**Six-legged desktop walking robot**

**Who needs it, and why**
- Schools and hobby clubs teach gaits and programming with it. Wheeled robots don't show how legs share a load, and larger walkers are too dear and too heavy for a desk.
- The design will be published. Clubs will ask for single spare parts years later.

**Volume and cost**
- 20 robots a year.
- Parts and materials under €120 a robot, including tooling spread over one year.

**Size and mass**
- Stands inside a 200 mm circle, no taller than 120 mm without add-ons.
- Under 400 g ready to walk, without payload.

**What it must do**
- Carry 0.1 kg of add-on boards.
- Walk in any direction and turn on the spot on a smooth table.
- Walk at 20 mm/s or more.
- Lift its feet at least 15 mm, to clear cables and mat edges.
- Take commands over the classroom Wi-Fi.
- Walk for 10 minutes on a charge. Recharge within 3 hours without being opened; chargers may be separate.

**What it must fit**
- Add-on boards in the Feather format: 50.8 x 22.9 mm, with rows of 16 and 12 pins at 2.54 mm pitch, 20.32 mm apart. They plug in with the housing closed.

**Use and safety**
- Dry rooms, 10 to 35 °C.
- One push from outside stops all leg drives.
- A broken foot can be changed with a small screwdriver and no soldering.

**Open**
- Layout, drives, materials, processes and suppliers.

The designer's answer:

## What 427 g asks of a leg

I budget 327 g for the robot. With 0.1 kg of boards it weighs 0.427 x 9.81 = 4.2 N. A steady walk keeps three feet down while three swing.

- **Walking.** The feet stand about 63 mm from the centre and the body moves 8 mm off the middle of their triangle. The add-on boards sit off centre and shift the weight by 2 mm more. The worst foot carries 4.2/3 x (1 + 2 x 10/63) = 1.8 N.
- **Stretched.** With the feet 115 mm out, the worst foot carries 1.6 N, 54 mm beyond its lift axis: 0.086 N m.

Speed comes from the stride. A foot travels 8 mm each way, so the body gains 16 mm in two beats of 0.35 s: 23 mm/s.

## Two joints a leg, round a hexagon

| Choice | Taken | Alternative, and why it loses |
|---|---|---|
| Joints per leg | two: swing and lift | Three need 18 servos. Six more add 52 g, which leaves 21 g under the mass limit for six more links, and 18 channels exceed one 16-channel driver |
| Body | hexagon, one leg a side | Three parallel legs a side need about 63 mm pitch to swing 22°. Inside the 200 mm circle that leaves some 30 mm between the servo rows for the board |
| Hip servo | inside, shaft down | Shaft up puts the moving links over the lid, where the add-on boards stand |
| Structure | printed | Six moulds at even €1,000 each add €300 to each of 20 robots |

With two joints, the lift also moves the foot along its leg. At 10 mm outside the lift axis, a 56.2 mm leg stands 0.9 mm shorter. I accept that small rocking.

The forked feet set the body's size. Neighbouring legs diverge by 60°, so when each swings 30° toward the other their forks lie parallel. The hip axes are 41.5 mm apart and a fork is 39.4 mm wide, which leaves 2.1 mm, or 2.0 at the pivot screw's head. The hip circle therefore has a 41.5 mm radius. Half a servo (6.1), a gap (0.2) and the wall (2.2) bring the faces to 50 mm: a body 100 mm across flats.

## One servo type for twelve joints

The cost aim points to the common 9 g servo with plastic gears: 0.18 N m stalled at 4.8 V, about 0.06 steady, 500°/s.

- **Lift, walking.** 1.8 N x 10 mm, plus friction of 0.3 x 1.8 N x 56 mm, gives 0.048 N m. That is inside the steady rating.
- **Lift, stretched.** 0.086 N m is above the steady rating. With the supply sagged to an estimated 3.9 V, stall is 0.18 x 3.9/4.8 = 0.146 N m. The leg holds, but only for short spells.
- **Hip.** It carries no weight about its axis, only friction: 0.3 x 1.8 N x 29 mm = 0.016 N m.
- **Speed.** The quickest move is about 53° in 0.35 s, or 150°/s.

## A hip that hangs from its servo

The bracket hangs on the hip servo's horn, which lies captive in a pocket in its 6 mm roof. A 2 x 10 screw from below clamps bracket and horn, with 4.5 mm of thread in the shaft. The lift servo lies directly under the roof. Its axis is 19.3 mm outward, so its inner end clears that screw's head by 0.7 mm.

A second hip bearing would need an arm from the body down past the bracket, to nearly 30 mm under the floor. I leave it out. The servo's plastic bush then takes the tipping moment, up to 1.6 N x 73 mm = 0.12 N m. I expect it to be the first place to wear.

The foot's thick arm holds the lift horn. Its thin arm turns on a 4 mm brass sleeve, so the pivot screw can be tight while the foot stays free. At 0.04 N m an M2 screw clamps with about 0.04/(0.2 x 0.002) = 100 N. Thread locker keeps the screw from turning loose if the plastic relaxes.

## Keeping stalled servos from resetting the radio

Twelve stalled servos ask 12 x 0.7 = 8.4 A. On a shared battery that dip could reset the controller, so there are two supplies with a common ground:

- four AAA nickel cells, 4.8 V and 750 mAh, for the servos, behind a 7 A fuse and a 2 A fuse for each corner's pair;
- a 150 mAh lithium cell for the Wi-Fi controller.

At an estimated 3 A, the pack lasts 0.75/3 = 15 minutes. Its 0.25 ohm then makes 2.25 W, which in 10 minutes warms 50 g of cells by about 27 K before cooling. From 35 °C that passes the pack's 50 °C cut-out. At 0.35 A with a fifth extra for losses, it charges in 2.6 hours. The pack charges by a hanging plug, the cell by a USB socket under an 11 x 9.6 mm hatch.

Two slide switches sit on the board. Printed knobs reach from their levers over the hip servos and out through the walls. The switches are rated for only 0.1 A, so the servo switch works a MOSFET in the pack's return: pushing the orange knob in cuts all twelve drives. MOSFETs, fuses and servo driver are specified, but not in the model yet.

## Twelve leads that nobody shortens

The main board is a hexagon 69.6 mm across flats, 0.6 mm inside the ring of hip servos. Its servo headers face down at the corners, so the servo plugs go in from below. Each lead is 250 mm long and stays uncut. One hip lead and one lift lead are coiled at each corner in a cable tie. The lift lead runs back through a channel under the bracket's roof, with slack across the hip.

## Printing twenty sets

| Piece | Count | Material | Process | What it asks of the shape |
|---|---|---|---|---|
| Tray | 1 | PLA | printed, floor down | upright walls and pilots |
| Lid | 1 | PLA | printed, top down | 45° edge, no support |
| Hip bracket | 6 | PLA | printed, roof down | bridged horn pocket |
| Foot | 6 | PLA | printed on the knee's facet | one large flat facet |
| Battery cradle | 1 | PETG | printed, plate down | upright clips |
| Switch knobs | 2 | PLA | printed, top down | flat top |
| Main board | 1 | FR4 | etched, drilled, soldered | two layers |

PLA is stiff and cheap, and 35 °C rooms suit it. The cradle is PETG because its clips flex and the pack may reach 50 °C.

Servos, horns, screws, sleeves, nuts, connectors, switches, batteries and the controller are bought.

Six fingers and three screws hold the lid. Each finger is 1.6 mm thick at the root and bends 0.45 mm over 15 mm: a strain of 1.5 x 1.6 x 0.45/15² = 0.5%.

## Building it and getting back in

1. Pass each hip servo up through the floor, turned 11° so that its lead clears the ear screw's pilot. Swing it square and screw its ears from below.
2. Fit the soldered board from above and the cradle from below.
3. Lay a pivot nut and slide a horn into each bracket. Hang it, still without its servo, and drive its horn screw. Add its lift servo before the next bracket blocks the driver.
4. Slide on the feet, press in the horns, and fit sleeves and pivot screws.
5. Plug in the leads, fit the batteries and tie the coils.
6. Glue the knobs to their levers, plug in the controller, snap on the lid and drive its three screws.

A foot comes off with one screw and its pressed horn. To free a bracket, take off its foot and lift servo first, so that the driver has room. The pack unclips by hand.

## Against the brief

| Target | Verdict |
|---|---|
| 20 a year, under €120 | not costed; printing, one plastic-geared servo type and two joints a leg serve it; the parts list must be priced before release |
| 200 mm circle, 120 mm tall | met standing: about 168 and 104 mm; in walking, a raised foot reaches 102 mm from the centre |
| Under 400 g | met on the budget: 327 g |
| 0.1 kg payload | met for walking torque; hip bush wear to be tested |
| Any direction, turning | met: needs up to 22° of swing, has 30° |
| 20 mm/s | to be tested: 23 mm/s without slip |
| Feet lift 15 mm | met: 17.9 mm at mid-step |
| Wi-Fi | the controller has the radio; its firmware isn't shown |
| 10 minutes' walking | open: 15 estimated by charge, but at 35 °C the cut-out may end it sooner; needs cells of lower resistance or a gait that draws less |
| Recharge in 3 h, closed | met by calculation: 2.6 h, with two chargers; the cell takes 0.15/0.1 = 1.5 h plus its taper |
| Feather boards, closed | met: 4 mm slots over 2.5 mm socket strips |
| 10 to 35 °C, dry | met for the room: PLA softens near 55 °C; servo heat in the brackets and pack heat to be tested |
| One-push stop | met by the circuit: orange knob; its MOSFETs must still be placed on the board |
| Foot change | to be tested: one screw and no soldering, but the pressed horn must be prised out of its pocket, which needs a notch for the blade |
| Single spares for years | printed pieces: from the published files; bought ones: open until the parts list gives the sizes a substitute needs, such as the servo's case and spline |

I accept the first and last of these; the other two stay open:

- The joints have no brakes, so the robot sinks when stopped.
- The feet are bare plastic and may slip. Losing over an eighth of the stride misses 20 mm/s; the toes then need soft caps.
- A lead coil can hang in a leg's path and gets nudged aside. It must be tied clear, or it may snag or chafe.
- The lid opens only with a screwdriver. Its fingers alone should hold about 21 N pulled straight but only 6 N at one edge; both are estimates to be tested. Children will pick the robot up by the lid, and 6 N is only 1.4 times the loaded robot's 4.2 N, so three 2 x 10 screws hold the lid to the tray as well. Each has 4 mm of full thread in a column beside a hip servo: at a cautious 5 MPa, that holds 3.14 x 2 x 4 x 5 = 126 N.

design.py (build123d, millimetres) builds the pieces and their assembly, and ends with product, the parts list, where each made piece names the folder of its shop programs. Its other words: bodies: what moves as one, the first standing still; joins: how the copies of a body hold; joints: a tree, each at 0 in the pose drawn; flexible: thin and springy; stops: copies that meet at the end of a range; cables: drawn only; order: each copy with the way it comes from, and how far; show: about six seconds of the product at work; in_place: wound, tied or threaded where it sits; carries: the load of its use; yearly: how many are made in a year; spec: the ratings, loads, sizes and flows of such a product; drives: what moves each axis; tools: tool points with their payload; balances: it walks, flies, swims or balances. Part 1 of 2:

FILE: design.py
"""A printed six-legged walker with twelve micro servos and one hexagonal main board."""
import math
from itertools import accumulate

from build123d import *


# ---- Micro servo, 9 g class. Its ears lie on z = 0, the output is z, the lead leaves at +x.
SERVO_L, SERVO_W = 22.8, 12.2
SERVO_UP, SERVO_DOWN = 6.8, 15.9  # case above and below the ears' seat
SERVO_NOSE = 6.1  # output axis to the nearer end
SERVO_MID = SERVO_NOSE - SERVO_L / 2
EARS_L, EAR_T, EAR_PITCH, EAR_HOLE = 32.3, 2.5, 27.8, 2.1
EAR_X = (SERVO_MID - EAR_PITCH / 2, SERVO_MID + EAR_PITCH / 2)
COLLAR_D, COLLAR_H, GEAR_COVER_D, GEAR_COVER_X = 11.6, 4, 5.6, -6.6
COLLAR_TOP = SERVO_UP + COLLAR_H
BUSH_RIM_D, BUSH_RIM_H = 6.6, 0.2
SPLINE_D, SPLINE_ROOT_D, SPLINE_TEETH, SPLINE_H = 4.8, 4.4, 20, 3
LEAD_Z = -11.2
SERVO_LEAD_L = 250  # with its plug; each is fitted uncut
SERVO_GAP = 0.25  # a side, in the printed windows

# ---- Single-arm horn
HUB_D, HORN_H, HORN_T, HORN_WEB = 7, 4.8, 1.5, 1.2
HORN_ROOT_W, HORN_TIP_D, HORN_REACH = 5, 3.8, 14.2
HORN_HOLES, HORN_HOLE_PITCH = 6, 2
HORN_SEAT = COLLAR_TOP + 0.7  # the hub's open end, above the ears' seat
HORN_PLAY, SPLINE_GRIP = 0.15, 0.04  # a side: in the printed pockets, and on the spline

# ---- Thread-forming screws, 2 mm, and the pivot's M2 screw
SCREW_D, PILOT_D, CLEAR_D, HEAD_D = 2, 1.6, 2.3, 3.8
EAR_SCREW_L, HORN_SCREW_L, BOARD_SCREW_L = 7, 10, 6
PIVOT_SCREW_L = 5  # with thread locker, at 0.04 N m: 100 N clamp the cheek between sleeve and nut, at 13 MPa
SLEEVE_D, SLEEVE_BORE, SLEEVE_L = 4, 2.1, 2  # the foot turns on it; its end bears on the cheek's face
NUT_W, NUT_T, NUT_PLAY = 4, 1.2, 0.15  # square nut DIN 562 M2, and its play a side in the pocket
LEAD_IN, LAYER = 0.4, 0.2

# ---- Body: a hexagon with its corners on x
APOTHEM = 50
WALL, WALL_H, FLOOR = 2.2, 18.4, 2
TAB_W, TAB_H, TAB_T = 7.8, 7.4, 1.6
TAB_GAP = 0.15
LATCH_Y, LATCH_W, LATCH_T, LATCH_ROOM = -15, 7, (1.6, 1.2), 0.9  # six tapered fingers hold the lid; the wall shields and stops them
LATCH_Z, LATCH_BARB, LATCH_BITE, LATCH_ANGLE, LATCH_RAMP = 17, 0.8, 0.45, 55, 1.4
LATCH_BACK = APOTHEM - WALL - LATCH_ROOM
LATCH_CREST = LATCH_BACK - LATCH_T[1] - LATCH_BARB
LATCH_FALL = LATCH_BARB / math.tan(math.radians(LATCH_ANGLE))
KEEPER_T = 3
PRY_SIDE, PRY = 30, (10, 1.2)  # a notch in the back wall's rim takes a nail to lift the lid
POST_T, POST_W = 3.4, 10  # the wall is thicker behind each tab
LID_H, LID_T, LID_CHAMFER = 4.2, 2.4, 2.4
SLOT_Y, SLOT_W, SLOT_FROM, SLOT_TO, BRIDGE_L = 1.8, 4, -29.5, 13.5, 12.5  # for boards stacked on the controller
RIB_W, RIB_H, RIB_FROM = 6, 3.6, -50  # under the tongue between the slots
HATCH_AT, HATCH = (-2.7, -29.4), (11, 9.6)  # passes a USB micro-B plug, 10.6 x 8.5 at most, to the charging socket
DIMPLES, DIMPLE_D, DIMPLE_H = [(-17, -19), (20, -19)], 3.5, 0.4  # in the lid's top
LID_SCREW_AT, LID_SCREW_SIDES = (45, 19.35), (-30, 90, 210)  # in a side's frame: between a hip servo's end and the corner
LID_SCREWS = [Vector(LID_SCREW_AT).rotate(Axis.Z, side) for side in LID_SCREW_SIDES]
LID_COLUMN, LID_PILOT = 4.6, 7  # the column's width, and the pilot's depth in it
CORE_TURN = 60  # slots, board and batteries point at the back right corner
EAR_BLOCK_H, EAR_BLOCK_L, EAR_BLOCK_FROM = 6.6, 4.8, 39
# A hip servo goes up through the floor turned about its far end, with its lead in a notch beside the ear screw's pilot, and is then swung square
FIT_PIVOT, FIT_TURN, LEAD_NOTCH = (1, SERVO_L - SERVO_NOSE), -11, (4.5, 3)  # from the hip axis
LEAD_SLOT_AT, LEAD_SLOT = (44.2, -23), (5, 8.6)  # passes a servo plug
PLUG_WINDOW, WINDOW_LEAD_IN = (5.8, 8.4), 0.3
PORT_WINDOW_AT, PORT_WINDOW = (10, 0.5), (18, 36)  # both battery ports, and the pack plug's way with its wires
GRIP_WINDOW_AT, GRIP_WINDOW = (6, 2), (26, 24)  # a fingertip on each side of that plug
BOSS_D = 5.4

# ---- Hip bracket: x outward from the hip axis, y along the lift axis, z = 0 its top
HIP_R = 41.5
HIP_GAP = 0.5  # under the servo's collar
ROOF_T, ROOF_BACK, ROOF_SIDE = 6, -3, 14
LIFT_X, LIFT_Z = 19.3, -12.2
BRACKET_H = 18.2
ROOF_FRONT = LIFT_X + SERVO_NOSE + SERVO_GAP
CHEEK_OUT, CHEEK_IN, CHEEK_FRONT = -9.7, -5.7, 30.4  # the cheek that carries the ears
IDLE_IN, IDLE_OUT, IDLE_BACK, IDLE_DROP = 13.6, 16.2, 13.5, 2.6  # the cheek that carries the pivot
PIVOT_PAD_D, PIVOT_PAD_H = 8, 0.6  # round the nut's pocket, which the servo's case closes
NUT_SEAT, PIVOT_HOLE = 1.6, 2.2  # the wall between nut and sleeve, and its hole
LIFT_SEAT = CHEEK_IN + EAR_T
CHANNEL_W, CHANNEL_H = 4.4, 1.8  # for the lift servo's flat lead
CHANNEL_Y = LIFT_SEAT - LEAD_Z
HORN_PAD_W, HORN_PAD_H = 5.8, 2  # under the hip screw's head

# ---- Foot: x along the fork from the lift axis, y along that axis
FORK_HALF, HORN_ARM_T, IDLE_ARM_T = 19.7, 5.4, 3.2
ARM_HALF, ARM_BACK, ARM_CORNER = 5.6, 5.3, 3
THROAT, SHOULDER = 14.3, 16.3
RELIEF, RELIEF_SIDE, RELIEF_RIM = 1.4, 2.4, 1.2  # the throat is sunk between two lands and under a rim
KNEE, CROTCH, CROTCH_HALF = (34, -4.3), (29.6, -14.2), 7.2
RIDGE_END, TOE, TOE_L = (43.1, -35.6), (42.7, -36.5), 2.4  # the spike's ridge ends in a small blunt toe
PIVOT_PLAY = 0.3  # on the sleeve; the screw's head lies sunk in the same hole
CRUSH_AT, CRUSH_D, CRUSH = (6.5, 13), 1.4, 0.25  # four round studs bite into the flanks of the horn's arm
SPLINE_WAY_W, SPLINE_WAY_H = 5.4, 3  # the fork slides over the spline by this groove

LEGS = ["front", "front right", "back right", "back", "back left", "front left"]
HIP_POSE = [5, 7, 5, 3, 3, 3]
LIFT_POSE = [42, 41, 63, 57, 57, 43]
HIP_SWING, LIFT_RANGE = 30, (-25, 75)  # the controller's limits; two forks swung toward each other stay 2 apart
SIDES = [-90 + 60 * k for k in range(6)]
HIP_DROP = COLLAR_TOP + HIP_GAP
STANCE = max(TOE[0] * math.sin(math.radians(a)) - TOE[1] * math.cos(math.radians(a)) for a in LIFT_POSE)
UNDERSIDE = STANCE - LIFT_Z + HIP_DROP

# ---- Main board and what stands on it, in the tray's frame
BOARD_APOTHEM, BOARD_T, BOARD_Z, BOARD_CORNER = 34.8, 1.6, 4.6, 2
BOARD_TOP = BOARD_Z + BOARD_T
BOARD_SCREWS = [(x, y) for x in (-22, 22) for y in (-17.5, 17.5)]
BOARD_HOLE, BOARD_REST = 2.2, (8.5, -31)
PITCH, PIN, PIN_HOLE = 2.54, 0.64, 1  # 0.1 inch headers
HEADER_R, HEADER_PIN_OUT, TAIL, CONTACT_GRIP = 33.3, 6, 3, 0.04
HEADER_ROWS = (HEADER_R + PITCH / 2, HEADER_R - PITCH / 2)  # hip outside, lift inside
PLUG_L, PLUG_W, PLUG_T = 14, 7.7, 2.5  # servo plug
FEATHER_AT, FEATHER_L, FEATHER_W, FEATHER_ROWS = (-8, 2.2), 50.8, 22.86, 20.32  # Feather format; a straight micro-B plug passes the hip servo
LONG_ROW, SHORT_ROW = 16, 12
SOCKET_H, SOCKET_DEPTH, SOCKET_TAIL = 5, 4.4, 2.4
STACK_H, STACK_TAIL = 8.5, 4.9  # the controller's stacking strips are the short-tailed kind, Samtec SSQ-1xx-02
SWITCH, SWITCH_LEVER, SWITCH_TRAVEL = (8.6, 4.4, 4.5), (2, 1.5, 4), 2
SWITCH_PITCH, SWITCH_PIN, SWITCH_HOLE, SWITCH_LEGS, SWITCH_LEG_HOLE = 2, 0.6, 0.9, 8.2, 1.5
SWITCH_AT, SWITCH_SIDES = (26.5, 2.5), (-30, 90)  # in a side's frame: the servo switch points at the back right wall, the logic switch at the back left
SWITCH_PLACES = [Rot(0, 0, side) * Pos(SWITCH_AT) for side in SWITCH_SIDES]
USB_SHELL, USB_MOUTH, USB_TONGUE = (7.5, 2.45, 5), (6.9, 1.85, 3.5), (5, 0.6)  # upright USB micro-B socket, under the lid's hatch
USB_PITCH, USB_ROWS, USB_HOLE, USB_LEGS, USB_LEG_HOLE = 0.65, (-0.22, 0.78), 0.45, 7.15, 1.35
USB_PINS = [((2 - k) * USB_PITCH, USB_ROWS[k % 2]) for k in range(5)]
PACK_PORT_AT, VH_PITCH, VH_PIN, VH_HOLE = (GRIP_WINDOW_AT[0], -15), 3.96, 1.14, 1.7  # JST VH
VH_H, VH_FACE, VH_POST_L, VH_PLUG_L = 8.5, 5.7, 7.7, 13
CELL_PORT_AT, PH_PITCH, PH_PIN, PH_HOLE = (15.5, -13.2), 2, 0.5, 0.8  # JST PH
PH_H, PH_MATED = 6, 8

# ---- Switch knob: its stem runs from the lever over a hip servo, under the lid's ceiling and through a notch in both rims. Pulled out is on, pushed in is off
KNOB, KNOB_HOLLOW = (7, 11, 7), (3, 0.8)  # a fingertip's hollow in each side: radius and depth
STEM_W, STEM_T, NECK_W, SHOULDER_L, KNOB_PLAY = 6, 3.6, 8, 4, 0.3
KNOB_CUP_L, KNOB_CUP_H, GLUE_GAP = 5.6, 3.4, 0.2  # the cup that sits on the lever
KNOB_R, KNOB_Z = SWITCH_AT[0] + SWITCH_TRAVEL / 2, WALL_H + LID_H - LID_T - KNOB_PLAY

# ---- Batteries and their cradle; z = 0 is the tray's underside
PACK_L, PACK_W, PACK_T, PACK_WAIST, PACK_Z, PACK_CELLS = 45, 42.4, 10.8, 9.2, -15.2, 4  # AAA cells side by side
CELL_L, CELL_W, CELL_T, CELL_AT, TAPE_T = 31.5, 12, 5, (-15, 3), 1  # pouch cell 501230
CRADLE_T, CRADLE_WALL, CRADLE_H, CRADLE_GAP = 2, 2.6, 14.6, 0.3
SIDE_WALL_L, LEDGE_AT, LEDGE = 16, (15.5, 21), (6, 2.6)
CRADLE_CORNER, KERB_H = 8, 6
CLIP_W, CLIP_T, CLIP_ROOT = 14, (1.8, 1.2), 0.8  # a clip under each end of the pack; a finger pushes one aside to take it out
CLIP_BITE, CLIP_ANGLE, CLIP_RAMP = 1, 55, 2.2
CRADLE_SCREWS = [(-2.5, -18), (-2.5, 18)]

# ---- Leads
WIRE_D, PACK_WIRE_D, CELL_WIRE_D = 1.1, 1.7, 1
BUNDLE_D, TIE_W, TIE_T, TIE_HEAD = 7.8, 2.5, 1, (5, 4.7, 3.6)
LOOP_R, BEND_R, FAN_L, LEAD_PLAY = 3.6, 5, 10, 0.1
INNER_DROP = 11.5  # the inner loops hang under the pack
# At each corner one tie holds the spare length of a hip lead and a lift lead, coiled side by side:
# the tie's place, the bundle's heading and droop, the tie's roll, how far the loops reach outward and inward, and the sag of the outer ones
HIDDEN_BUNDLE = dict(at=(36, 0, -27), heading=0, droop=0, roll=-70, reach=12.5, back=20.5, sag=0)
BUNDLES = [dict(at=(45.5, 4, -24), heading=18, droop=-5, roll=20, reach=15, back=21, sag=-1),
           *[HIDDEN_BUNDLE] * 4,
           dict(at=(35, 0, -27), heading=0, droop=10, roll=60, reach=14, back=18.5, sag=2)]
CHARGE_PLUG_AT, CHARGE_PLUG_TILT = (-53.5, -23, -7.3), 9
CHARGE_LEADS = [[(-49, -7, -9), (-38, -4, -15), (-42, 7, -18)], [(-48, -6, -11), (-42, -8, -15), (-24, -7, -47), (-19, 16, -38), (-41, 19, -23)]]


def hexagon(apothem):
    with BuildSketch(mode=Mode.PRIVATE) as outline:
        RegularPolygon(apothem, 6, major_radius=False)
    return outline.sketch


def corner_patches(along):
    """Six patches, each reaching `along` from a corner of the body down both of its faces."""
    corner = APOTHEM / math.cos(math.radians(30))
    x, y = corner - along / 2, along * math.cos(math.radians(30))
    reach = Vector(math.cos(math.radians(30)), 0.5) * POST_T * 1.5
    with BuildSketch(mode=Mode.PRIVATE) as patches:
        with PolarLocations(0, 6):
            Polygon((x - reach.X, reach.Y - y), (x + reach.X, -y - reach.Y), (x + reach.X, y + reach.Y), (x - reach.X, y - reach.Y), align=None)
    return patches.sketch


def lid_columns():
    """Round the lid's three screws, tied into the wall: columns in the tray, pads in the lid."""
    with BuildSketch(mode=Mode.PRIVATE) as outline:
        with PolarLocations(0, 3, start_angle=LID_SCREW_SIDES[0]):
            with Locations((LID_SCREW_AT[0] - LID_COLUMN / 2, LID_SCREW_AT[1])):
                Rectangle(LID_COLUMN + WALL, LID_COLUMN, align=(Align.MIN, Align.CENTER))
    return outline.sketch


def horn_outline(grow=0.0):
    with BuildSketch(mode=Mode.PRIVATE) as outline:
        Circle(HUB_D / 2 + grow)
        root, tip = HORN_ROOT_W / 2 + grow, HORN_TIP_D / 2 + grow
        Polygon((0, -root), (HORN_REACH, -tip), (HORN_REACH, tip), (0, root), align=None)
        with Locations((HORN_REACH, 0)):
            Circle(tip)
    return outline.sketch


def spline_outline(grip=0.0):
    with BuildSketch(mode=Mode.PRIVATE) as teeth:
        Polygon(*[Vector((SPLINE_ROOT_D if k % 2 else SPLINE_D) / 2 - grip, 0).rotate(Axis.Z, 180 * k / SPLINE_TEETH) for k in range(2 * SPLINE_TEETH)], align=None)
    return teeth.sketch


def servo_window():
    """In a side's frame: the room that a hip servo sweeps from turned to square, with the notch for its lead."""
    half, near, far = SERVO_W / 2 + SERVO_GAP, -SERVO_NOSE - SERVO_GAP, FIT_PIVOT[1] + SERVO_GAP
    pivot, (wide, deep) = Vector(FIT_PIVOT), LEAD_NOTCH
    turned = [(-half, far), (-half, near), (-wide / 2, near - deep), (wide / 2, near - deep), (wide / 2, near), (half, near)]
    corners = [Vector(half, near), Vector(half, far), Vector(pivot.X, far), *(pivot + (Vector(p) - pivot).rotate(Axis.Z, FIT_TURN) for p in turned)]
    with BuildSketch(mode=Mode.PRIVATE) as outline:
        Polygon(*[p + Vector(HIP_R, 0) for p in corners], align=None)
    return outline.sketch


def port_window():
    with BuildSketch(mode=Mode.PRIVATE) as outline:
        for at, size in ((PORT_WINDOW_AT, PORT_WINDOW), (GRIP_WINDOW_AT, GRIP_WINDOW)):
            with Locations(at):
                Rectangle(*size)
        fillet(outline.vertices(), 1)
    return outline.sketch


def knob_planes(seam):
    """The outer faces of the two walls that carry a knob; their origins lie on the seam between tray and lid."""
    return [Plane(at * Pos(APOTHEM - SWITCH_AT[0], 0, seam) * Plane.YZ.location) for at in SWITCH_PLACES]


def knob_notch():
    """The way for a knob's neck, part in the tray and part in the lid, each with its lead-in."""
    half, top = NECK_W / 2 + KNOB_PLAY, KNOB_Z + KNOB_PLAY - WALL_H
    bottom = top - STEM_T - 2 * KNOB_PLAY
    with BuildSketch(mode=Mode.PRIVATE) as outline:
        Polygon((0, bottom), (half, bottom), (half, -LEAD_IN), (half + LEAD_IN, 0), (half, LEAD_IN), (half, top), (0, top), align=None)
        mirror(about=Plane.YZ)
    return outline.sketch


def row(count):
    """The x of each pin of a controller row; both rows end together, away from the USB socket."""
    return [(k - (LONG_ROW - 1) / 2) * PITCH for k in range(count)]


FEATHER_PINS = [(x, FEATHER_ROWS / 2) for x in row(LONG_ROW)[::-1]] + [(x, -FEATHER_ROWS / 2) for x in row(SHORT_ROW)]
LATCH_PLANES = [Plane(Rot(0, 0, side) * Plane.XZ.offset(-LATCH_Y).location) for side in SIDES]
ON_FLOOR, HANGING = (Align.CENTER, Align.CENTER, Align.MIN), (Align.CENTER, Align.CENTER, Align.MAX)


# ---------------------------------------------------------------- made pieces
def make_tray():
    window, ports = servo_window(), port_window()
    with BuildPart() as tray:
        extrude(hexagon(APOTHEM), amount=WALL_H)
        with BuildSketch(Plane.XY.offset(FLOOR)):
            add(hexagon(APOTHEM - WALL))
            add(corner_patches(POST_W) - hexagon(APOTHEM - POST_T), mode=Mode.SUBTRACT)
            add(lid_columns(), mode=Mode.SUBTRACT)
        extrude(amount=WALL_H, mode=Mode.SUBTRACT)
        with BuildSketch(Plane.XY.offset(WALL_H)):  # recesses for the lid's tabs
            add(corner_patches(TAB_W + TAB_GAP) - hexagon(APOTHEM - TAB_T - TAB_GAP))
        extrude(amount=-TAB_H, mode=Mode.SUBTRACT)
        with Locations(Rot(0, 0, PRY_SIDE) * Pos(APOTHEM, 0, WALL_H)):
            Box(2 * WALL, *PRY, align=HANGING, mode=Mode.SUBTRACT)
        with BuildSketch(*knob_planes(WALL_H)):
            add(knob_notch())
        extrude(amount=-WALL, mode=Mode.SUBTRACT)
        with BuildSketch(*LATCH_PLANES):  # snap fingers, slack once the lid is home
            face, tip = LATCH_CREST + LATCH_BARB, LATCH_Z + LATCH_RAMP
            Polygon((LATCH_BACK, FLOOR), (LATCH_BACK, tip), (face, tip), (LATCH_CREST, LATCH_Z + LAYER), (LATCH_CREST, LATCH_Z),
                    (face, LATCH_Z - LATCH_FALL), (LATCH_BACK - LATCH_T[0], FLOOR), align=None)
        extrude(amount=LATCH_W / 2, both=True)

        with BuildSketch(Plane.XY.offset(FLOOR)):  # blocks for the ear screws, tied into the wall
            with PolarLocations(0, 6, start_angle=30):
                with Locations(((EAR_BLOCK_FROM + APOTHEM - WALL / 2) / 2, -SERVO_MID)):
                    Rectangle(APOTHEM - WALL / 2 - EAR_BLOCK_FROM, SERVO_L + 2 * (SERVO_GAP + EAR_BLOCK_L))
        extrude(amount=EAR_BLOCK_H - FLOOR)
        with BuildSketch(Plane.XY.offset(FLOOR)):  # the board lies on these bosses
            with Locations(*BOARD_SCREWS, *CRADLE_SCREWS, BOARD_REST):
                Circle(BOSS_D / 2)
        extrude(amount=BOARD_Z - FLOOR)

        with BuildSketch():
            with PolarLocations(0, 6, start_angle=30):
                add(window)
                with Locations(LEAD_SLOT_AT):
                    RectangleRounded(*LEAD_SLOT, 0.8)
            with PolarLocations(HEADER_R, 6):
                RectangleRounded(*PLUG_WINDOW, 0.5)
            add(ports)
        extrude(amount=EAR_BLOCK_H, mode=Mode.SUBTRACT)
        chamfer([e for wire in tray.faces().sort_by(Axis.Z)[0].inner_wires() for e in wire.edges()], WINDOW_LEAD_IN)

        # Pilots for the screws that come from below, then for the board's and the lid's
        ears = [Vector(HIP_R, -x).rotate(Axis.Z, side) for side in SIDES for x in EAR_X]
        with Locations(*[Location(at, (180, 0, 0)) for at in ears + [Vector(*s) for s in CRADLE_SCREWS]]):
            CounterSinkHole(PILOT_D / 2, PILOT_D / 2 + LEAD_IN, EAR_BLOCK_H, 90)
        with Locations(*[(x, y, BOARD_Z) for x, y in BOARD_SCREWS]):
            CounterSinkHole(PILOT_D / 2, PILOT_D / 2 + LEAD_IN / 2, BOARD_Z, 90)
        with Locations(*[(x, y, WALL_H) for x, y, _ in LID_SCREWS]):
            CounterSinkHole(PILOT_D / 2, PILOT_D / 2 + LEAD_IN / 2, LID_PILOT, 90)
    return tray.part


def make_lid():
    """z = 0 lies on the tray's rim."""
    ceiling, tongue_tip = LID_H - LID_T, SLOT_TO - BRIDGE_L
    with BuildPart() as lid:
        extrude(hexagon(APOTHEM), amount=LID_H)
        chamfer(lid.edges().group_by(Axis.Z)[-1], LID_CHAMFER)
        extrude(hexagon(APOTHEM - WALL), amount=ceiling, mode=Mode.SUBTRACT)
        with BuildSketch():  # pads that rest on the tray's screw columns
            add(lid_columns())
        extrude(amount=ceiling)
        with BuildSketch():  # corner tabs locate it on the tray's posts
            add((corner_patches(TAB_W) & hexagon(APOTHEM)) - hexagon(APOTHEM - TAB_T))
        extrude(amount=TAB_GAP - TAB_H)
        with BuildSketch(Plane.XY.offset(TAB_GAP - TAB_H)):  # their lead-in
            add(hexagon(APOTHEM - TAB_T + LEAD_IN))
        extrude(amount=3 * LEAD_IN, taper=22, mode=Mode.SUBTRACT)
        with BuildSketch(*LATCH_PLANES):  # keepers, whose beads pass under the fingers' barbs
            bead = LATCH_CREST + LATCH_BITE
            face, z = bead - LATCH_BARB, LATCH_Z - WALL_H - LATCH_FALL * LATCH_BITE / LATCH_BARB - TAB_GAP
            Polygon((face - KEEPER_T, ceiling), (face - KEEPER_T, z - LATCH_RAMP), (face, z - LATCH_RAMP), (bead, z - LAYER), (bead, z),
                    (face, z + LATCH_FALL), (face, ceiling), align=None)
        extrude(amount=LATCH_W / 2, both=True)
        with BuildSketch(*knob_planes(0)):
            add(knob_notch())
        extrude(amount=-WALL, mode=Mode.SUBTRACT)
        with BuildSketch(Plane.XZ.offset(-SLOT_Y)):  # rib
            Polygon((RIB_FROM, ceiling), (RIB_FROM + RIB_H, ceiling - RIB_H), (tongue_tip - 2 * RIB_H, ceiling - RIB_H), (tongue_tip - RIB_H / 2, ceiling), align=None)
        extrude(amount=RIB_W / 2, both=True)
        with BuildSketch():
            with Locations(((SLOT_FROM + SLOT_TO) / 2, SLOT_Y)):
                with GridLocations(0, FEATHER_ROWS, 1, 2):
                    Rectangle(SLOT_TO - SLOT_FROM, SLOT_W)
            with Locations((SLOT_TO - BRIDGE_L / 2, SLOT_Y)):
                Rectangle(BRIDGE_L, FEATHER_ROWS)
            with Locations(HATCH_AT):
                Rectangle(*HATCH)
        extrude(amount=LID_H, mode=Mode.SUBTRACT)
        chamfer([e for wire in lid.faces().sort_by(Axis.Z)[-1].inner_wires() for e in wire.edges()], WINDOW_LEAD_IN)  # the openings' soft rims lie on the bed
        with Locations(*[(x, y, LID_H) for x, y in DIMPLES]):
            Hole(DIMPLE_D / 2, DIMPLE_H)
        with Locations(*[(x, y, LID_H) for x, y, _ in LID_SCREWS]):
            Hole(CLEAR_D / 2, LID_H)
    return lid.part


def make_hip_bracket():
    horn_face = HIP_DROP - HORN_SEAT - HORN_H
    with BuildPart() as bracket:
        with Locations((ROOF_BACK, CHEEK_OUT, 0)):  # roof
            Box(ROOF_FRONT - ROOF_BACK, ROOF_SIDE - CHEEK_OUT, ROOF_T, align=(Align.MIN, Align.MIN, Align.MAX))
        with BuildSketch(Plane.XZ.offset(-CHEEK_IN)):  # cheek for the ears, with the servo's window open below
            Polygon((ROOF_BACK, 0), (ROOF_BACK, -BRACKET_H), (CHEEK_FRONT, -BRACKET_H), (CHEEK_FRONT, -ROOF_T), (ROOF_FRONT, 0), align=None)
            with Locations((LIFT_X + SERVO_MID, -ROOF_T)):
                Rectangle(SERVO_L + 2 * SERVO_GAP, BRACKET_H, align=(Align.CENTER, Align.MAX), mode=Mode.SUBTRACT)
        extrude(amount=CHEEK_IN - CHEEK_OUT)
        window_foot = bracket.edges().filter_by(Axis.Y).group_by(Axis.Z)[0].sort_by(Axis.X)[1:3]
        chamfer(window_foot, LEAD_IN)
        with BuildSketch(Plane.YZ.offset(IDLE_BACK)):  # cheek for the pivot
            Polygon((IDLE_IN, 0), (IDLE_IN, -BRACKET_H), (IDLE_OUT, -BRACKET_H), (IDLE_OUT, -IDLE_DROP), (ROOF_SIDE, 0), align=None)
        extrude(amount=ROOF_FRONT - IDLE_BACK)
        with Locations(Location((LIFT_X, IDLE_IN, LIFT_Z), (90, 0, 0))):
            Cone(PIVOT_PAD_D / 2 + PIVOT_PAD_H, PIVOT_PAD_D / 2, PIVOT_PAD_H, align=ON_FLOOR)
        with Locations((ROOF_BACK, 0, -ROOF_T)):
            Box(ROOF_FRONT - SERVO_L - 2 * SERVO_GAP - ROOF_BACK, HORN_PAD_W, HORN_PAD_H, align=(Align.MIN, Align.CENTER, Align.MAX))

        # The hip horn slides in from the inner end and lies captive in the roof
        with BuildSketch(Plane.XY.offset(horn_face)):
            add(horn_outline(HORN_PLAY))
        extrude(amount=HORN_T + 2 * HORN_PLAY, mode=Mode.SUBTRACT)
        with BuildSketch(Plane.XY.offset(horn_face)):
            half = HUB_D / 2 + HORN_PLAY
            Circle(half)
            Polygon((0, -half), (0, half), (ROOF_BACK + 2 * LEAD_IN, half), (ROOF_BACK, half + LEAD_IN), (ROOF_BACK - 1, half + LEAD_IN),
                    (ROOF_BACK - 1, -half - LEAD_IN), (ROOF_BACK, -half - LEAD_IN), (ROOF_BACK + 2 * LEAD_IN, -half), align=None)
        extrude(amount=-horn_face, mode=Mode.SUBTRACT)
        Hole(CLEAR_D / 2, ROOF_T + HORN_PAD_H)
        with Locations((0, 0, horn_face)):  # two steps let the printer bridge round that hole
            Box(CLEAR_D, HUB_D + 2 * HORN_PLAY, LAYER, align=HANGING, mode=Mode.SUBTRACT)
            Box(CLEAR_D, CLEAR_D, 2 * LAYER, align=HANGING, mode=Mode.SUBTRACT)

        with Locations((ROOF_BACK, CHANNEL_Y, -ROOF_T)):  # the lift servo's lead runs back under the roof
            Box(ROOF_FRONT - ROOF_BACK, CHANNEL_W, CHANNEL_H, align=(Align.MIN, Align.CENTER, Align.MIN), mode=Mode.SUBTRACT)
        with Locations(*[Location((LIFT_X + x, CHEEK_IN, LIFT_Z), (-90, 0, 0)) for x in EAR_X]):
            CounterSinkHole(PILOT_D / 2, PILOT_D / 2 + LEAD_IN / 2, CHEEK_IN - CHEEK_OUT, 90)
        with Locations(Location((LIFT_X, IDLE_OUT, LIFT_Z), (-90, 0, 0))):
            Hole(PIVOT_HOLE / 2, NUT_SEAT)
        with BuildSketch(Plane.XZ.offset(NUT_SEAT - IDLE_OUT)):  # the pivot's nut lies in the cheek's inner face
            with Locations((LIFT_X, LIFT_Z)):
                Rectangle(NUT_W + 2 * NUT_PLAY, NUT_W + 2 * NUT_PLAY)
        extrude(amount=IDLE_OUT - NUT_SEAT - IDLE_IN + PIVOT_PAD_H, mode=Mode.SUBTRACT)
        chamfer(bracket.edges(Select.LAST).filter_by(GeomType.LINE).group_by(Axis.Y)[0], WINDOW_LEAD_IN)
    return bracket.part


def facet(a, b, c):
    """The plane through three corners, facing away from the foot's middle."""
    normal = (Vector(b) - Vector(a)).cross(Vector(c) - Vector(a))
    return Plane(origin=a, z_dir=normal if normal.Y * Vector(c).Y > 0 else -normal)


KNEE_FACET = Plane(origin=(SHOULDER, 0, ARM_HALF), x_dir=(0, 1, 0), z_dir=(KNEE[1] - ARM_HALF, 0, SHOULDER - KNEE[0])).location


def make_foot():
    knee, toe = (KNEE[0], 0, KNEE[1]), (RIDGE_END[0], 0, RIDGE_END[1])
    horn_face = LIFT_SEAT - HORN_SEAT - HORN_H
    with BuildPart() as foot:
        with BuildSketch(Plane.XZ):  # fork and knee from the side
            Polygon((-ARM_BACK, ARM_HALF - ARM_CORNER), (-ARM_BACK, ARM_CORNER - ARM_HALF), (ARM_CORNER - ARM_BACK, -ARM_HALF), (SHOULDER, -ARM_HALF),
                    CROTCH, KNEE, (SHOULDER, ARM_HALF), (ARM_CORNER - ARM_BACK, ARM_HALF), align=None)
        extrude(amount=FORK_HALF, both=True)
        for side in (-1, 1):  # two facets on each side of the knee
            top, low = (SHOULDER, side * FORK_HALF, ARM_HALF), (SHOULDER, side * FORK_HALF, -ARM_HALF)
            crotch = (CROTCH[0], side * CROTCH_HALF, CROTCH[1])
            split(bisect_by=facet(top, low, crotch), keep=Keep.BOTTOM)
            split(bisect_by=facet(top, knee, crotch), keep=Keep.BOTTOM)
        with BuildPart() as spike:  # triangular in section
            with BuildSketch(Plane.XZ):
                Polygon(KNEE, CROTCH, (TOE[0] - TOE_L, TOE[1]), TOE, RIDGE_END, align=None)
            extrude(amount=CROTCH_HALF, both=True)
            for side in (-1, 1):
                split(bisect_by=facet(knee, toe, (CROTCH[0], side * CROTCH_HALF, CROTCH[1])), keep=Keep.BOTTOM)
        with Locations((THROAT, HORN_ARM_T - FORK_HALF, 0)):  # between the arms
            Box(THROAT + ARM_BACK, 2 * FORK_HALF - HORN_ARM_T - IDLE_ARM_T, 2 * ARM_HALF, align=(Align.MAX, Align.MIN, Align.CENTER), mode=Mode.SUBTRACT)
        with Locations((THROAT, (HORN_ARM_T - IDLE_ARM_T) / 2, -ARM_HALF)):
            Box(2 * RELIEF, 2 * (FORK_HALF - RELIEF_SIDE) - HORN_ARM_T - IDLE_ARM_T, 2 * ARM_HALF - RELIEF_RIM, align=ON_FLOOR, mode=Mode.SUBTRACT)

        with BuildSketch(Plane.XZ.offset(FORK_HALF)):  # the horn lies flush, and its arm turns the foot
            add(horn_outline(HORN_PLAY))
        extrude(amount=-(FORK_HALF + horn_face + HORN_T), mode=Mode.SUBTRACT)
        for x in CRUSH_AT:
            flank = (HORN_ROOT_W + (HORN_TIP_D - HORN_ROOT_W) * x / HORN_REACH) / 2
            with Locations(*[(x, horn_face + HORN_T / 2, side * (flank - CRUSH + CRUSH_D / 2)) for side in (-1, 1)]):
                Sphere(CRUSH_D / 2)
        with Locations(Location((0, -FORK_HALF, 0), (90, 0, 0))):
            CounterSinkHole(HUB_D / 2 + HORN_PLAY, HUB_D / 2 + HORN_PLAY + LEAD_IN / 2, HORN_ARM_T, 90)
        with BuildSketch(Plane.XZ.offset(FORK_HALF - HORN_ARM_T)):
            half = SPLINE_WAY_W / 2
            Polygon((half, 0), (-half, 0), (-half, -ARM_HALF), (half + LEAD_IN, -ARM_HALF), (half, 2 * LEAD_IN - ARM_HALF), align=None)
        extrude(amount=SPLINE_WAY_H, mode=Mode.SUBTRACT)
        with Locations(Location((0, FORK_HALF, 0), (-90, 0, 0))):
            Hole((SLEEVE_D + PIVOT_PLAY) / 2, IDLE_ARM_T)
    with BuildPart() as laid:  # the piece lies on the knee's large facet, as it is printed
        add(KNEE_FACET.inverse() * foot.part)
    return laid.part


def make_battery_cradle():
    x, y = PACK_W / 2 + CRADLE_GAP, PACK_L / 2 + CRADLE_GAP
    ports = port_window()
    with BuildPart() as cradle:
        with BuildSketch() as plate:  # its corners are cut back for the servo plugs
            Rectangle(2 * (x + CRADLE_WALL), 2 * (y + CRADLE_WALL))
            chamfer(plate.vertices(), CRADLE_CORNER)
            with PolarLocations(HEADER_R, 6):
                RectangleRounded(*PLUG_WINDOW, 0.5, mode=Mode.SUBTRACT)
        extrude(amount=-CRADLE_T)
        with GridLocations(2 * x + CRADLE_WALL, 0, 2, 1):  # side walls, on kerbs that stiffen the plate
            Box(CRADLE_WALL, 2 * (y + CRADLE_WALL - CRADLE_CORNER), KERB_H, align=HANGING)
            Box(CRADLE_WALL, SIDE_WALL_L, CRADLE_H, align=HANGING)
        chamfer([e for e in cradle.edges().group_by(Axis.Z)[0] if abs(abs(e.center().X) - x) < 0.01], LEAD_IN)
        with GridLocations(2 * LEDGE_AT[0], 2 * LEDGE_AT[1], 2, 2):  # ledges keep the pack off the logic cell
            Box(*LEDGE, -PACK_Z - PACK_T / 2, align=HANGING)
        with BuildSketch(Plane.YZ):  # tapered clips, slack once the pack lies on their barbs
            seat, crest, fall = PACK_Z - PACK_T / 2, PACK_L / 2 - CLIP_BITE, 1 / math.tan(math.radians(CLIP_ANGLE))
            low, root = seat - CLIP_BITE * fall - 2 * LAYER, -CRADLE_T - CLIP_ROOT
            Polygon((y - CLIP_ROOT, -CRADLE_T), (y, root), (y, seat + CRADLE_GAP * fall), (crest, low + 2 * LAYER), (crest, low), (y, low - CLIP_RAMP),
                    (y + CLIP_T[1], low - CLIP_RAMP), (y + CLIP_T[1], seat), (y + CLIP_T[0], root), (y + CRADLE_WALL, -CRADLE_T), align=None)
            mirror(about=Plane.YZ)
        extrude(amount=CLIP_W / 2, both=True)
        with BuildSketch():
            add(ports)
            with Locations(*CRADLE_SCREWS):
                Circle(CLEAR_D / 2)
        extrude(amount=-CRADLE_T, mode=Mode.SUBTRACT)
    return cradle.part


def make_switch_knob():
    """x outward from the switch's lever, z = 0 its top. Pushed in, its grip meets the wall; pulled out, its shoulders stand just behind it."""
    (length, width, high), (hollow_r, hollow) = KNOB, KNOB_HOLLOW
    shoulder, grip = APOTHEM - WALL - KNOB_PLAY - KNOB_R, APOTHEM + SWITCH_TRAVEL - KNOB_R
    lever_top = BOARD_TOP + SWITCH[2] + SWITCH_LEVER[2] - KNOB_Z
    with BuildPart() as knob:
        with BuildSketch():  # stem, shoulders and neck
            flare = shoulder - SHOULDER_L
            Polygon((0, 0), (grip, 0), (grip, NECK_W / 2), (shoulder, NECK_W / 2), (shoulder, width / 2), (flare, width / 2),
                    (flare - (width - STEM_W) / 2, STEM_W / 2), (0, STEM_W / 2), align=None)
            mirror(about=Plane.XZ)
        extrude(amount=-STEM_T)
        with BuildSketch():  # grip
            with Locations((grip + length / 2, 0)):
                RectangleRounded(length, width, 0.6)
                with GridLocations(0, width + 2 * (hollow_r - hollow), 1, 2):
                    Circle(hollow_r, mode=Mode.SUBTRACT)
        extrude(amount=-high)
        Box(KNOB_CUP_L, STEM_W, KNOB_CUP_H - lever_top, align=HANGING)
        with Locations((0, 0, lever_top)):
            Box(SWITCH_LEVER[0] + 2 * GLUE_GAP, SWITCH_LEVER[1] + 2 * GLUE_GAP, KNOB_CUP_H, align=HANGING, mode=Mode.SUBTRACT)
        chamfer(knob.faces().sort_by(Axis.Z)[0].inner_wires()[0].edges(), WINDOW_LEAD_IN)
    return knob.part


def make_main_board():
    with BuildPart() as board:
        with BuildSketch() as outline:
            add(hexagon(BOARD_APOTHEM))
            fillet(outline.vertices(), BOARD_CORNER)
            with Locations(*BOARD_SCREWS):
                Circle(BOARD_HOLE / 2, mode=Mode.SUBTRACT)
            with PolarLocations(HEADER_R, 6):
                with GridLocations(PITCH, PITCH, 2, 3):
                    Circle(PIN_HOLE / 2, mode=Mode.SUBTRACT)
            with Locations(FEATHER_AT):
                with Locations(*FEATHER_PINS):
                    Circle(PIN_HOLE / 2, mode=Mode.SUBTRACT)
            with Locations(HATCH_AT):
                with Locations(*USB_PINS):
                    Circle(USB_HOLE / 2, mode=Mode.SUBTRACT)
            for at, pitch, count, hole in ((PACK_PORT_AT, VH_PITCH, 2, VH_HOLE), (CELL_PORT_AT, PH_PITCH, 2, PH_HOLE), (HATCH_AT, USB_LEGS, 2, USB_LEG_HOLE),
                                           *[(at, *holes) for at in SWITCH_PLACES for holes in ((SWITCH_PITCH, 3, SWITCH_HOLE), (SWITCH_LEGS, 2, SWITCH_LEG_HOLE))]):
                with Locations(at):
                    with GridLocations(pitch, 0, count, 1):
                        Circle(hole / 2, mode=Mode.SUBTRACT)
        extrude(amount=BOARD_T)
    return board.part


# ---------------------------------------------------------------- bought pieces
def make_servo_case():
    with BuildPart() as case:
        with BuildSketch(Plane.XY.offset(-SERVO_DOWN)):
            with Locations((SERVO_MID, 0)):
                RectangleRounded(SERVO_L, SERVO_W, 0.6)
        extrude(amount=SERVO_UP + SERVO_DOWN)
        for z in (-1.2, LEAD_Z):  # seams between the three mouldings
            with BuildSketch(Plane.XY.offset(z)):
                with Locations((SERVO_MID, 0)):
                    Rectangle(SERVO_L + 1, SERVO_W + 1)
                    RectangleRounded(SERVO_L - 0.4, SERVO_W - 0.4, 0.4, mode=Mode.SUBTRACT)
            extrude(amount=0.25, mode=Mode.SUBTRACT)
        with BuildSketch():  # slotted ears
            with Locations((SERVO_MID, 0)):
                RectangleRounded(EARS_L, SERVO_W, 0.8)
                with GridLocations(EAR_PITCH, 0, 2, 1):
                    Circle(EAR_HOLE / 2, mode=Mode.SUBTRACT)
                with GridLocations((EARS_L + EAR_PITCH) / 2, 0, 2, 1):
                    Rectangle((EARS_L - EAR_PITCH) / 2, 1, mode=Mode.SUBTRACT)
        extrude(amount=EAR_T)
        with BuildSketch(Plane.XY.offset(SERVO_UP)):
            Circle(COLLAR_D / 2)
            with Locations((GEAR_COVER_X, 0)):
                Circle(GEAR_COVER_D / 2)
        extrude(amount=COLLAR_H)
        fillet([e for e in case.edges(Select.LAST).filter_by(Axis.Z) if abs(e.center().Y) > 1], 1)  # the two round covers blend
        fillet(case.edges().group_by(Axis.Z)[-1], 0.4)
        with Locations((GEAR_COVER_X, 0, COLLAR_TOP)):  # over the gears' pin
            Hole(1, 0.3)
        with Locations((0, 0, COLLAR_TOP)):  # the output's bush, with its raised rim
            Cylinder(BUSH_RIM_D / 2, BUSH_RIM_H, align=ON_FLOOR)
            Hole(SPLINE_D / 2 + 0.05, COLLAR_H)
        with Locations((SERVO_NOSE, 0, LEAD_Z)):  # where the lead comes out
            Box(2, 3 * WIRE_D + 0.5, 3 * WIRE_D + 0.5, mode=Mode.SUBTRACT)
        with BuildSketch(Plane.XY.offset(-SERVO_DOWN)):  # four case screws
            with Locations((SERVO_MID, 0)):
                with GridLocations(SERVO_L - 3, SERVO_W - 3, 2, 2):
                    Circle(1.1)
                    Circle(0.85, mode=Mode.SUBTRACT)
                    Rectangle(1.1, 0.3)
                    Rectangle(0.3, 1.1)
        extrude(amount=0.4, mode=Mode.SUBTRACT)
    return case.part


def make_servo_output():
    with BuildPart() as output:
        with Locations((0, 0, SERVO_UP)):
            Cylinder(SPLINE_D / 2, HORN_SEAT - SERVO_UP, align=ON_FLOOR)
        with BuildSketch(Plane.XY.offset(HORN_SEAT)):
            add(spline_outline())
        extrude(amount=COLLAR_TOP + SPLINE_H - HORN_SEAT)
        with Locations((0, 0, COLLAR_TOP + SPLINE_H)):
            Hole(PILOT_D / 2, SPLINE_H + 2)
    return output.part


def make_servo_horn():
    """In the servo's frame, seated on the spline, its arm along x."""
    top, socket = HORN_SEAT + HORN_H, COLLAR_TOP + SPLINE_H
    with BuildPart() as horn:
        with Locations((0, 0, HORN_SEAT)):
            Cylinder(HUB_D / 2, HORN_H, align=ON_FLOOR)
        with BuildSketch(Plane.XY.offset(top)):
            add(horn_outline())
            with Locations(*[(HORN_REACH - k * HORN_HOLE_PITCH, 0) for k in range(HORN_HOLES)]):
                Circle(0.45, mode=Mode.SUBTRACT)
        extrude(amount=-HORN_T)
        with BuildSketch(Plane.XY.offset(HORN_SEAT)):
            add(spline_outline(SPLINE_GRIP))
        extrude(amount=socket - HORN_SEAT, mode=Mode.SUBTRACT)
        with Locations((0, 0, top)):
            CounterBoreHole(CLEAR_D / 2, HEAD_D / 2 + 0.3, top - socket - HORN_WEB, HORN_H)
    return horn.part


def make_screw(length, head_h=1.66, point=1.6, head_d=HEAD_D):
    """Pan head screw with a cross recess."""
    r, head = SCREW_D / 2, head_d / 2
    with BuildPart() as screw:
        with BuildSketch(Plane.XZ):
            with BuildLine():
                Polyline((head - 0.6, head_h), (0, head_h), (0, -length), (r - point / 2, -length), (r, point - length), (r, 0), (head, 0), (head, head_h - 0.8))
                RadiusArc((head, head_h - 0.8), (head - 0.6, head_h), -0.9)
            make_face()
        revolve(axis=Axis.Z)
        with BuildSketch(Plane.XY.offset(head_h)):
            Rectangle(2.2, 0.55)
            Rectangle(0.55, 2.2)
        extrude(amount=-0.9, mode=Mode.SUBTRACT)
    return screw.part


def make_pivot_sleeve():
    with BuildPart() as sleeve:
        Cylinder(SLEEVE_D / 2, SLEEVE_L, align=HANGING)
        chamfer(sleeve.edges().filter_by(GeomType.CIRCLE), 0.1)
        Hole(SLEEVE_BORE / 2)
    return sleeve.part


def make_pivot_nut():
    with BuildPart() as nut:
        Box(NUT_W, NUT_W, NUT_T, align=HANGING)
        Hole(SCREW_D / 2)
    return nut.part


def make_servo_header():
    """1 x 3 along y; the bar stands on z = 0."""
    with BuildPart() as header:
        Box(PLUG_T, 3 * PITCH, PITCH, align=ON_FLOOR)
        with Locations((0, 0, -TAIL)):
            with GridLocations(0, PITCH, 1, 3):
                Box(PIN, PIN, TAIL + PITCH + HEADER_PIN_OUT, align=ON_FLOOR)
    return header.part


def make_servo_plug():
    """Its mouth is on z = 0; the wires enter at the top."""
    with BuildPart() as plug:
        Box(PLUG_T, PLUG_W, PLUG_L, align=ON_FLOOR)
        chamfer(plug.edges().filter_by(Axis.Z).group_by(Axis.X)[0], 0.4)  # the two bevels show which way round it goes
        with GridLocations(0, PITCH, 1, 3):
            Box(PIN - CONTACT_GRIP, PIN, HEADER_PIN_OUT + 0.5, align=ON_FLOOR, mode=Mode.SUBTRACT)
        with Locations((0, 0, PLUG_L)):
            with GridLocations(0, PITCH, 1, 3):
                Box(1.7, 1.9, 2, align=HANGING, mode=Mode.SUBTRACT)
        with Locations((PLUG_T / 2, 0, PLUG_L / 3)):  # windows of the contacts' latches
            with GridLocations(0, PITCH, 1, 3):
                Box(0.5, 1.5, 2.5, mode=Mode.SUBTRACT)
    return plug.part


def make_socket_strip(count):
    with BuildPart() as strip:
        with Locations((sum(row(count)) / count, 0)):
            Box(count * PITCH, PLUG_T, SOCKET_H, align=ON_FLOOR)
        with Locations(*[(x, 0) for x in row(count)]):
            Box(PIN, 0.3, SOCKET_TAIL, align=HANGING)
            with Locations((0, 0, SOCKET_H)):
                Box(PIN, PIN - CONTACT_GRIP, SOCKET_DEPTH, align=HANGING, mode=Mode.SUBTRACT)
    return strip.part


def make_controller():
    """Wi-Fi board of the Feather format with its stacking strips; USB at +x."""
    with BuildPart() as controller:
        with BuildSketch():
            RectangleRounded(FEATHER_L, FEATHER_W, PITCH)
            with GridLocations(FEATHER_L - 2 * PITCH, FEATHER_W - 2 * PITCH, 2, 2):
                Circle(1.25, mode=Mode.SUBTRACT)
        extrude(amount=BOARD_T)
        with Locations((0, 0, BOARD_T)):
            with Locations((-FEATHER_L / 2 + 12, 0)):  # radio module and its can
                Box(24, 15, 0.8, align=ON_FLOOR)
                with Locations((3.5, 0)):
                    Box(15, 12, 3.2, align=ON_FLOOR)
            with Locations((FEATHER_L / 2 - 2, 0)):  # micro USB
                Box(5.5, 7.5, 2.7, align=ON_FLOOR)
                with Locations((1, 0, 0.4)):
                    Box(4, 6.9, 1.9, align=ON_FLOOR, mode=Mode.SUBTRACT)
            with Locations((15.5, -7.6)):  # its own cell socket, unused
                Box(7.9, 7.4, 5.5, align=ON_FLOOR)
            with Locations((7, 0), (15, 4)):  # serial bridge, reset button
                Box(4, 4, 1.2, align=ON_FLOOR)
            for count, y in ((LONG_ROW, FEATHER_ROWS / 2), (SHORT_ROW, -FEATHER_ROWS / 2)):
                with Locations((sum(row(count)) / count, y)):
                    Box(count * PITCH, PLUG_T, STACK_H, align=ON_FLOOR)
        with Locations(*FEATHER_PINS):
            Box(PIN, PIN, STACK_TAIL - BOARD_T, align=HANGING)
            with Locations((0, 0, BOARD_T + STACK_H)):
                Box(1, 1, HEADER_PIN_OUT, align=HANGING, mode=Mode.SUBTRACT)
    return controller.part


def make_switch_body():
    length, width, high = SWITCH
    with BuildPart() as body:
        Box(length - 0.4, width - 0.4, high, align=ON_FLOOR)
        with Locations((0, 0, 0.8)):  # the steel frame
            Box(length, width, high - 0.8, align=ON_FLOOR)
            with GridLocations(SWITCH_LEGS, 0, 2, 1):  # its legs take the finger's push
                Box(0.4, 1.2, TAIL + 0.8, align=HANGING)
        with Locations((0, 0, high)):
            Box(SWITCH_LEVER[0] + SWITCH_TRAVEL, SWITCH_LEVER[1] + 0.1, 2, align=HANGING, mode=Mode.SUBTRACT)
        with GridLocations(SWITCH_PITCH, 0, 3, 1):
            Box(SWITCH_PIN, 0.4, TAIL, align=HANGING)
    return body.part


def make_switch_lever():
    """At the +x end of its travel, which is on."""
    length, width, high = SWITCH_LEVER
    with BuildPart() as lever:
        with Locations((SWITCH_TRAVEL / 2, 0, SWITCH[2] - 1.95)):
            Box(length, width, high + 1.95, align=ON_FLOOR)
    return lever.part


def usb_outline(length, width):
    with BuildSketch(mode=Mode.PRIVATE) as outline:
        Rectangle(length, width)
        chamfer(outline.vertices().group_by(Axis.Y)[0], 0.75)
    return outline.sketch


def make_charging_socket():
    """USB micro-B, upright; the plug comes from above."""
    with BuildPart() as socket:
        extrude(usb_outline(*USB_SHELL[:2]), amount=USB_SHELL[2])
        with BuildSketch(Plane.XY.offset(USB_SHELL[2])):
            add(usb_outline(*USB_MOUTH[:2]))
            with Locations((0, USB_TONGUE[1] / 2)):
                Rectangle(*USB_TONGUE, mode=Mode.SUBTRACT)
        extrude(amount=-USB_MOUTH[2], mode=Mode.SUBTRACT)
        with Locations(*USB_PINS):
            Box(0.25, 0.15, SOCKET_TAIL, align=HANGING)
        with GridLocations(USB_LEGS, 0, 2, 1):  # the shell's legs take the plug's pull
            Box(0.3, 0.9, SOCKET_TAIL, align=HANGING)
    return socket.part


def make_pack_port():
    """JST VH side-entry header; the plug comes from +y."""
    with BuildPart() as port:
        with Locations((0, VH_FACE)):
            Box(2 * VH_PITCH, VH_FACE + 2, VH_H, align=(Align.CENTER, Align.MAX, Align.MIN))
        with Locations((0, VH_FACE, VH_H)):  # the wall that keys the plug
            Box(5.7, 6, 1, align=(Align.CENTER, Align.MIN, Align.MAX))
        with GridLocations(VH_PITCH, 0, 2, 1):
            Box(VH_PIN, VH_PIN, TAIL, align=HANGING)
            with Locations((0, VH_FACE, VH_H / 2)):
                Box(VH_PIN, VH_POST_L, VH_PIN, align=(Align.CENTER, Align.MIN, Align.CENTER))
    return port.part

def make_pack_plug():
    """In its port's frame."""
    with BuildPart() as plug:
        with Locations((0, VH_FACE, VH_H / 2)):
            Box(2 * VH_PITCH, VH_PLUG_L, VH_H - 2.2, align=(Align.CENTER, Align.MIN, Align.CENTER))
            with GridLocations(VH_PITCH, 0, 2, 1):
                Box(VH_PIN - CONTACT_GRIP, VH_POST_L + 0.5, VH_PIN, align=(Align.CENTER, Align.MIN, Align.CENTER), mode=Mode.SUBTRACT)
                with Locations((0, VH_PLUG_L)):
                    Box(2.8, 2, 3.6, align=(Align.CENTER, Align.MAX, Align.CENTER), mode=Mode.SUBTRACT)
    return plug.part


def ph_plug_outline(grip=0.0):
    with BuildSketch(mode=Mode.PRIVATE) as outline:
        Rectangle(4.8 + grip, 3.3)
        with Locations((0, 1.65)):  # the key
            Rectangle(1, 1.2)
    return outline.sketch


def make_cell_port():
    """JST PH top-entry header."""
    with BuildPart() as port:
        Box(5.9, 4.5, PH_H, align=ON_FLOOR)
        with BuildSketch(Plane.XY.offset(PH_H)):
            add(ph_plug_outline())
        extrude(amount=1.5 - PH_H, mode=Mode.SUBTRACT)
        with GridLocations(PH_PITCH, 0, 2, 1):
            Box(PH_PIN, PH_PIN, TAIL, align=HANGING)
    return port.part


def make_cell_plug():
    """In its port's frame."""
    with BuildPart() as plug:
        with BuildSketch(Plane.XY.offset(1.5)):
            add(ph_plug_outline(CONTACT_GRIP))
        extrude(amount=PH_MATED - 1.5)
        with Locations((0, 0, PH_MATED)):
            Box(5.8, 4.5, 1, align=HANGING)
            with GridLocations(PH_PITCH, 0, 2, 1):
                Box(1.4, 1.6, 2, align=HANGING, mode=Mode.SUBTRACT)
    return plug.part


def make_servo_pack():
    pitch = (PACK_W - PACK_T) / (PACK_CELLS - 1)
    with BuildPart() as pack:
        with BuildSketch(Plane.XZ):  # the sleeve sinks in between the cells
            with GridLocations(pitch, 0, PACK_CELLS, 1):
                Circle(PACK_T / 2)
            Rectangle(PACK_W - PACK_T, PACK_WAIST)
        extrude(amount=PACK_L / 2, both=True)
    return pack.part


def make_logic_cell():
    with BuildPart() as cell:
        with BuildSketch(Plane.XZ):
            RectangleRounded(CELL_W, CELL_T, 1.5)
        extrude(amount=CELL_L / 2, both=True)
        with Locations((0, CELL_L / 2)):  # the protection board under its tape
            Box(CELL_W, 4.5, CELL_T, align=(Align.CENTER, Align.MAX, Align.CENTER), mode=Mode.SUBTRACT)
            Box(CELL_W - 1.5, 4.5, 3.6, align=(Align.CENTER, Align.MAX, Align.CENTER))
    return cell.part


def make_foam_tape():
    with BuildPart() as tape:
        Box(CELL_W - 4, CELL_L - 10, TAPE_T, align=HANGING)
    return tape.part


def make_cable_tie():
    """Drawn round a bundle that runs along x; its head is below."""
    r = BUNDLE_D / 2
    with BuildPart() as tie:
        with Locations((0, -r - TIE_T / 2, -r)):
            Box(TIE_HEAD[1], TIE_HEAD[0], TIE_HEAD[2], align=HANGING)
        fillet(tie.edges().filter_by(Axis.Z), 1)
        fillet(tie.edges().group_by(Axis.Z)[0], 0.6)
        with BuildSketch(Plane.YZ):
            Circle(r + TIE_T)
            Rectangle(r + TIE_T, r + TIE_T, align=Align.MAX)
            Circle(r, mode=Mode.SUBTRACT)
        extrude(amount=TIE_W / 2, both=True)
    return tie.part


# ---------------------------------------------------------------- places
def frame(origin, x, z):
    return Plane(origin=origin, x_dir=x, z_dir=z).location


def spot(place, *xyz):
    return (place * Pos(*xyz)).position


def way(place, *xyz):
    return (spot(place, *xyz) - place.position).normalized()


FLIP = Rot(0, 180, 0)
body = Pos(0, 0, UNDERSIDE)
core = body * Rot(0, 0, CORE_TURN)
sides = [body * Rot(0, 0, a) for a in SIDES]
corners = [side * Rot(0, 0, 30) for side in sides]  # each lies anticlockwise of its leg
hip_servos = [side * frame((HIP_R, 0, 0), (0, -1, 0), (0, 0, -1)) for side in sides]
brackets = [side * Pos(HIP_R, 0, -HIP_DROP) * Rot(0, 0, a) for side, a in zip(sides, HIP_POSE)]
hip_outputs = [b * frame((0, 0, HIP_DROP), (1, 0, 0), (0, 0, -1)) for b in brackets]
lift_servos = [b * frame((LIFT_X, LIFT_SEAT, LIFT_Z), (1, 0, 0), (0, -1, 0)) for b in brackets]
pivots = [b * Pos(LIFT_X, IDLE_OUT, LIFT_Z) * Rot(-90, 0, 0) for b in brackets]
feet = [b * Pos(LIFT_X, 0, LIFT_Z) * Rot(0, a, 0) for b, a in zip(brackets, LIFT_POSE)]
lift_outputs = [f * frame((0, LIFT_SEAT, 0), (1, 0, 0), (0, -1, 0)) for f in feet]
headers = [c * Pos(r, 0, BOARD_Z) * FLIP for c in corners for r in HEADER_ROWS]
plugs = [h * Pos(0, 0, PITCH) for h in headers]
bundles = [c * Pos(b["at"]) * Rot(0, 0, b["heading"]) * Rot(0, b["droop"], 0) for c, b in zip(corners, BUNDLES)]
feather = core * Pos(*FEATHER_AT, BOARD_TOP)
servo_switch, logic_switch = (core * at * Pos(0, 0, BOARD_TOP) for at in SWITCH_PLACES)
on_lever = Pos(SWITCH_TRAVEL / 2, 0, KNOB_Z - BOARD_TOP)
pack_port, cell_port = (core * Pos(*at, BOARD_Z) * FLIP for at in (PACK_PORT_AT, CELL_PORT_AT))
pack = core * Pos(0, 0, PACK_Z)
cell = core * Pos(*CELL_AT, -CRADLE_T - TAPE_T - CELL_T / 2) * Rot(0, 0, 180)
charge_plug = body * Pos(CHARGE_PLUG_AT) * Rot(0, CHARGE_PLUG_TILT, 0) * frame((-PLUG_L, 0, 0), (0, 1, 0), (1, 0, 0))


# ---------------------------------------------------------------- leads
def bent(corners, radius):
    """(body, point, heading, number of the corner) along a run through (body, corner) pairs, with an arc at each corner."""
    points = [p for _, p in corners]
    runs = [b - a for a, b in zip(points, points[1:])]
    turns = [0, *(math.radians(a.get_angle(b)) for a, b in zip(runs, runs[1:])), 0]
    wants = [radius * math.tan(t / 2) for t in turns]
    room = [min(1, r.length / (a + b or 1)) for r, a, b in zip(runs, wants, wants[1:])]
    path = [(corners[0][0], points[0], runs[0].normalized(), 0)]
    for k in range(1, len(runs)):
        on, into, out = corners[k][0], runs[k - 1].normalized(), runs[k].normalized()
        cut = wants[k] * min(room[k - 1], room[k])
        stops = [(points[k] - into * cut, into), (points[k] + out * cut, out)]
        if turns[k] > 1:
            stops.insert(1, (points[k] + (out - into).normalized() * cut * math.tan(turns[k] / 4), (into + out).normalized()))
        for at, heading in stops if turns[k] > 0.01 else [(points[k], out)]:
            if (at - path[-1][1]).length > 1:
                path.append((on, at, heading, k))
    if (points[-1] - path[-1][1]).length < 1:
        path.pop()
    return path + [(corners[-1][0], points[-1], runs[-1].normalized(), len(runs))]


def cable(d, colour, path):
    return {"d": d, "finish": colour + " plastic", "through": [[on, [round(v, 3) for v in at], [round(v, 3) for v in heading]] for on, at, heading, *_ in path]}


def servo_lead(corners, across, lies, plug):
    """A flat lead, as three wires side by side. It starts lying along `across`, twists so as to lie along `lies` at the corners named there, and parts to enter the plug."""
    path = bent([*corners, ("body", spot(plug, 0, 0, PLUG_L - 0.5))], BEND_R)
    along = [0, *accumulate((b[1] - a[1]).length for a, b in zip(path, path[1:]))]
    flats, twists = [across], [0]
    for (_, _, before, _), (_, _, heading, _) in zip(path, path[1:]):
        flats.append(flats[-1] - (before + heading) * (flats[-1].dot(heading) / (1 + before.dot(heading))))
    for corner, lie in {**lies, len(corners): way(plug, 0, 1, 0)}.items():
        first, last = len(twists) - 1, max(k for k, p in enumerate(path) if p[3] <= corner)
        heading, start = path[last][2], twists[-1]
        more = 0 if lie is None else (math.degrees(math.atan2(flats[last].cross(lie).dot(heading), flats[last].dot(lie))) - start + 180) % 360 - 180
        twists += [start + more * (s - along[first]) / (along[last] - along[first]) for s in along[first + 1:last + 1]]
    wires = []
    for side, colour in ((-1, "#d9822b"), (0, "#b3261e"), (1, "#4a2418")):  # signal, supply, ground
        points = []
        for (_, at, heading, _), flat, twist, s in zip(path, flats, twists, along):
            apart = WIRE_D + (PITCH - WIRE_D) * max(0, 1 - (along[-1] - s) / FAN_L)
            points.append(at + flat.rotate(Axis((0, 0, 0), heading), twist) * side * apart)
        headings = [p[2] for p in path]
        for k in range(1, len(path) - 1):
            drift = (points[k + 1] - points[k - 1]) - (path[k + 1][1] - path[k - 1][1])
            headings[k] = (headings[k] + drift / (along[k + 1] - along[k - 1])).normalized()
        wires.append(cable(WIRE_D, colour, [(p[0], at, heading) for p, at, heading in zip(path, points, headings)]))
    return wires
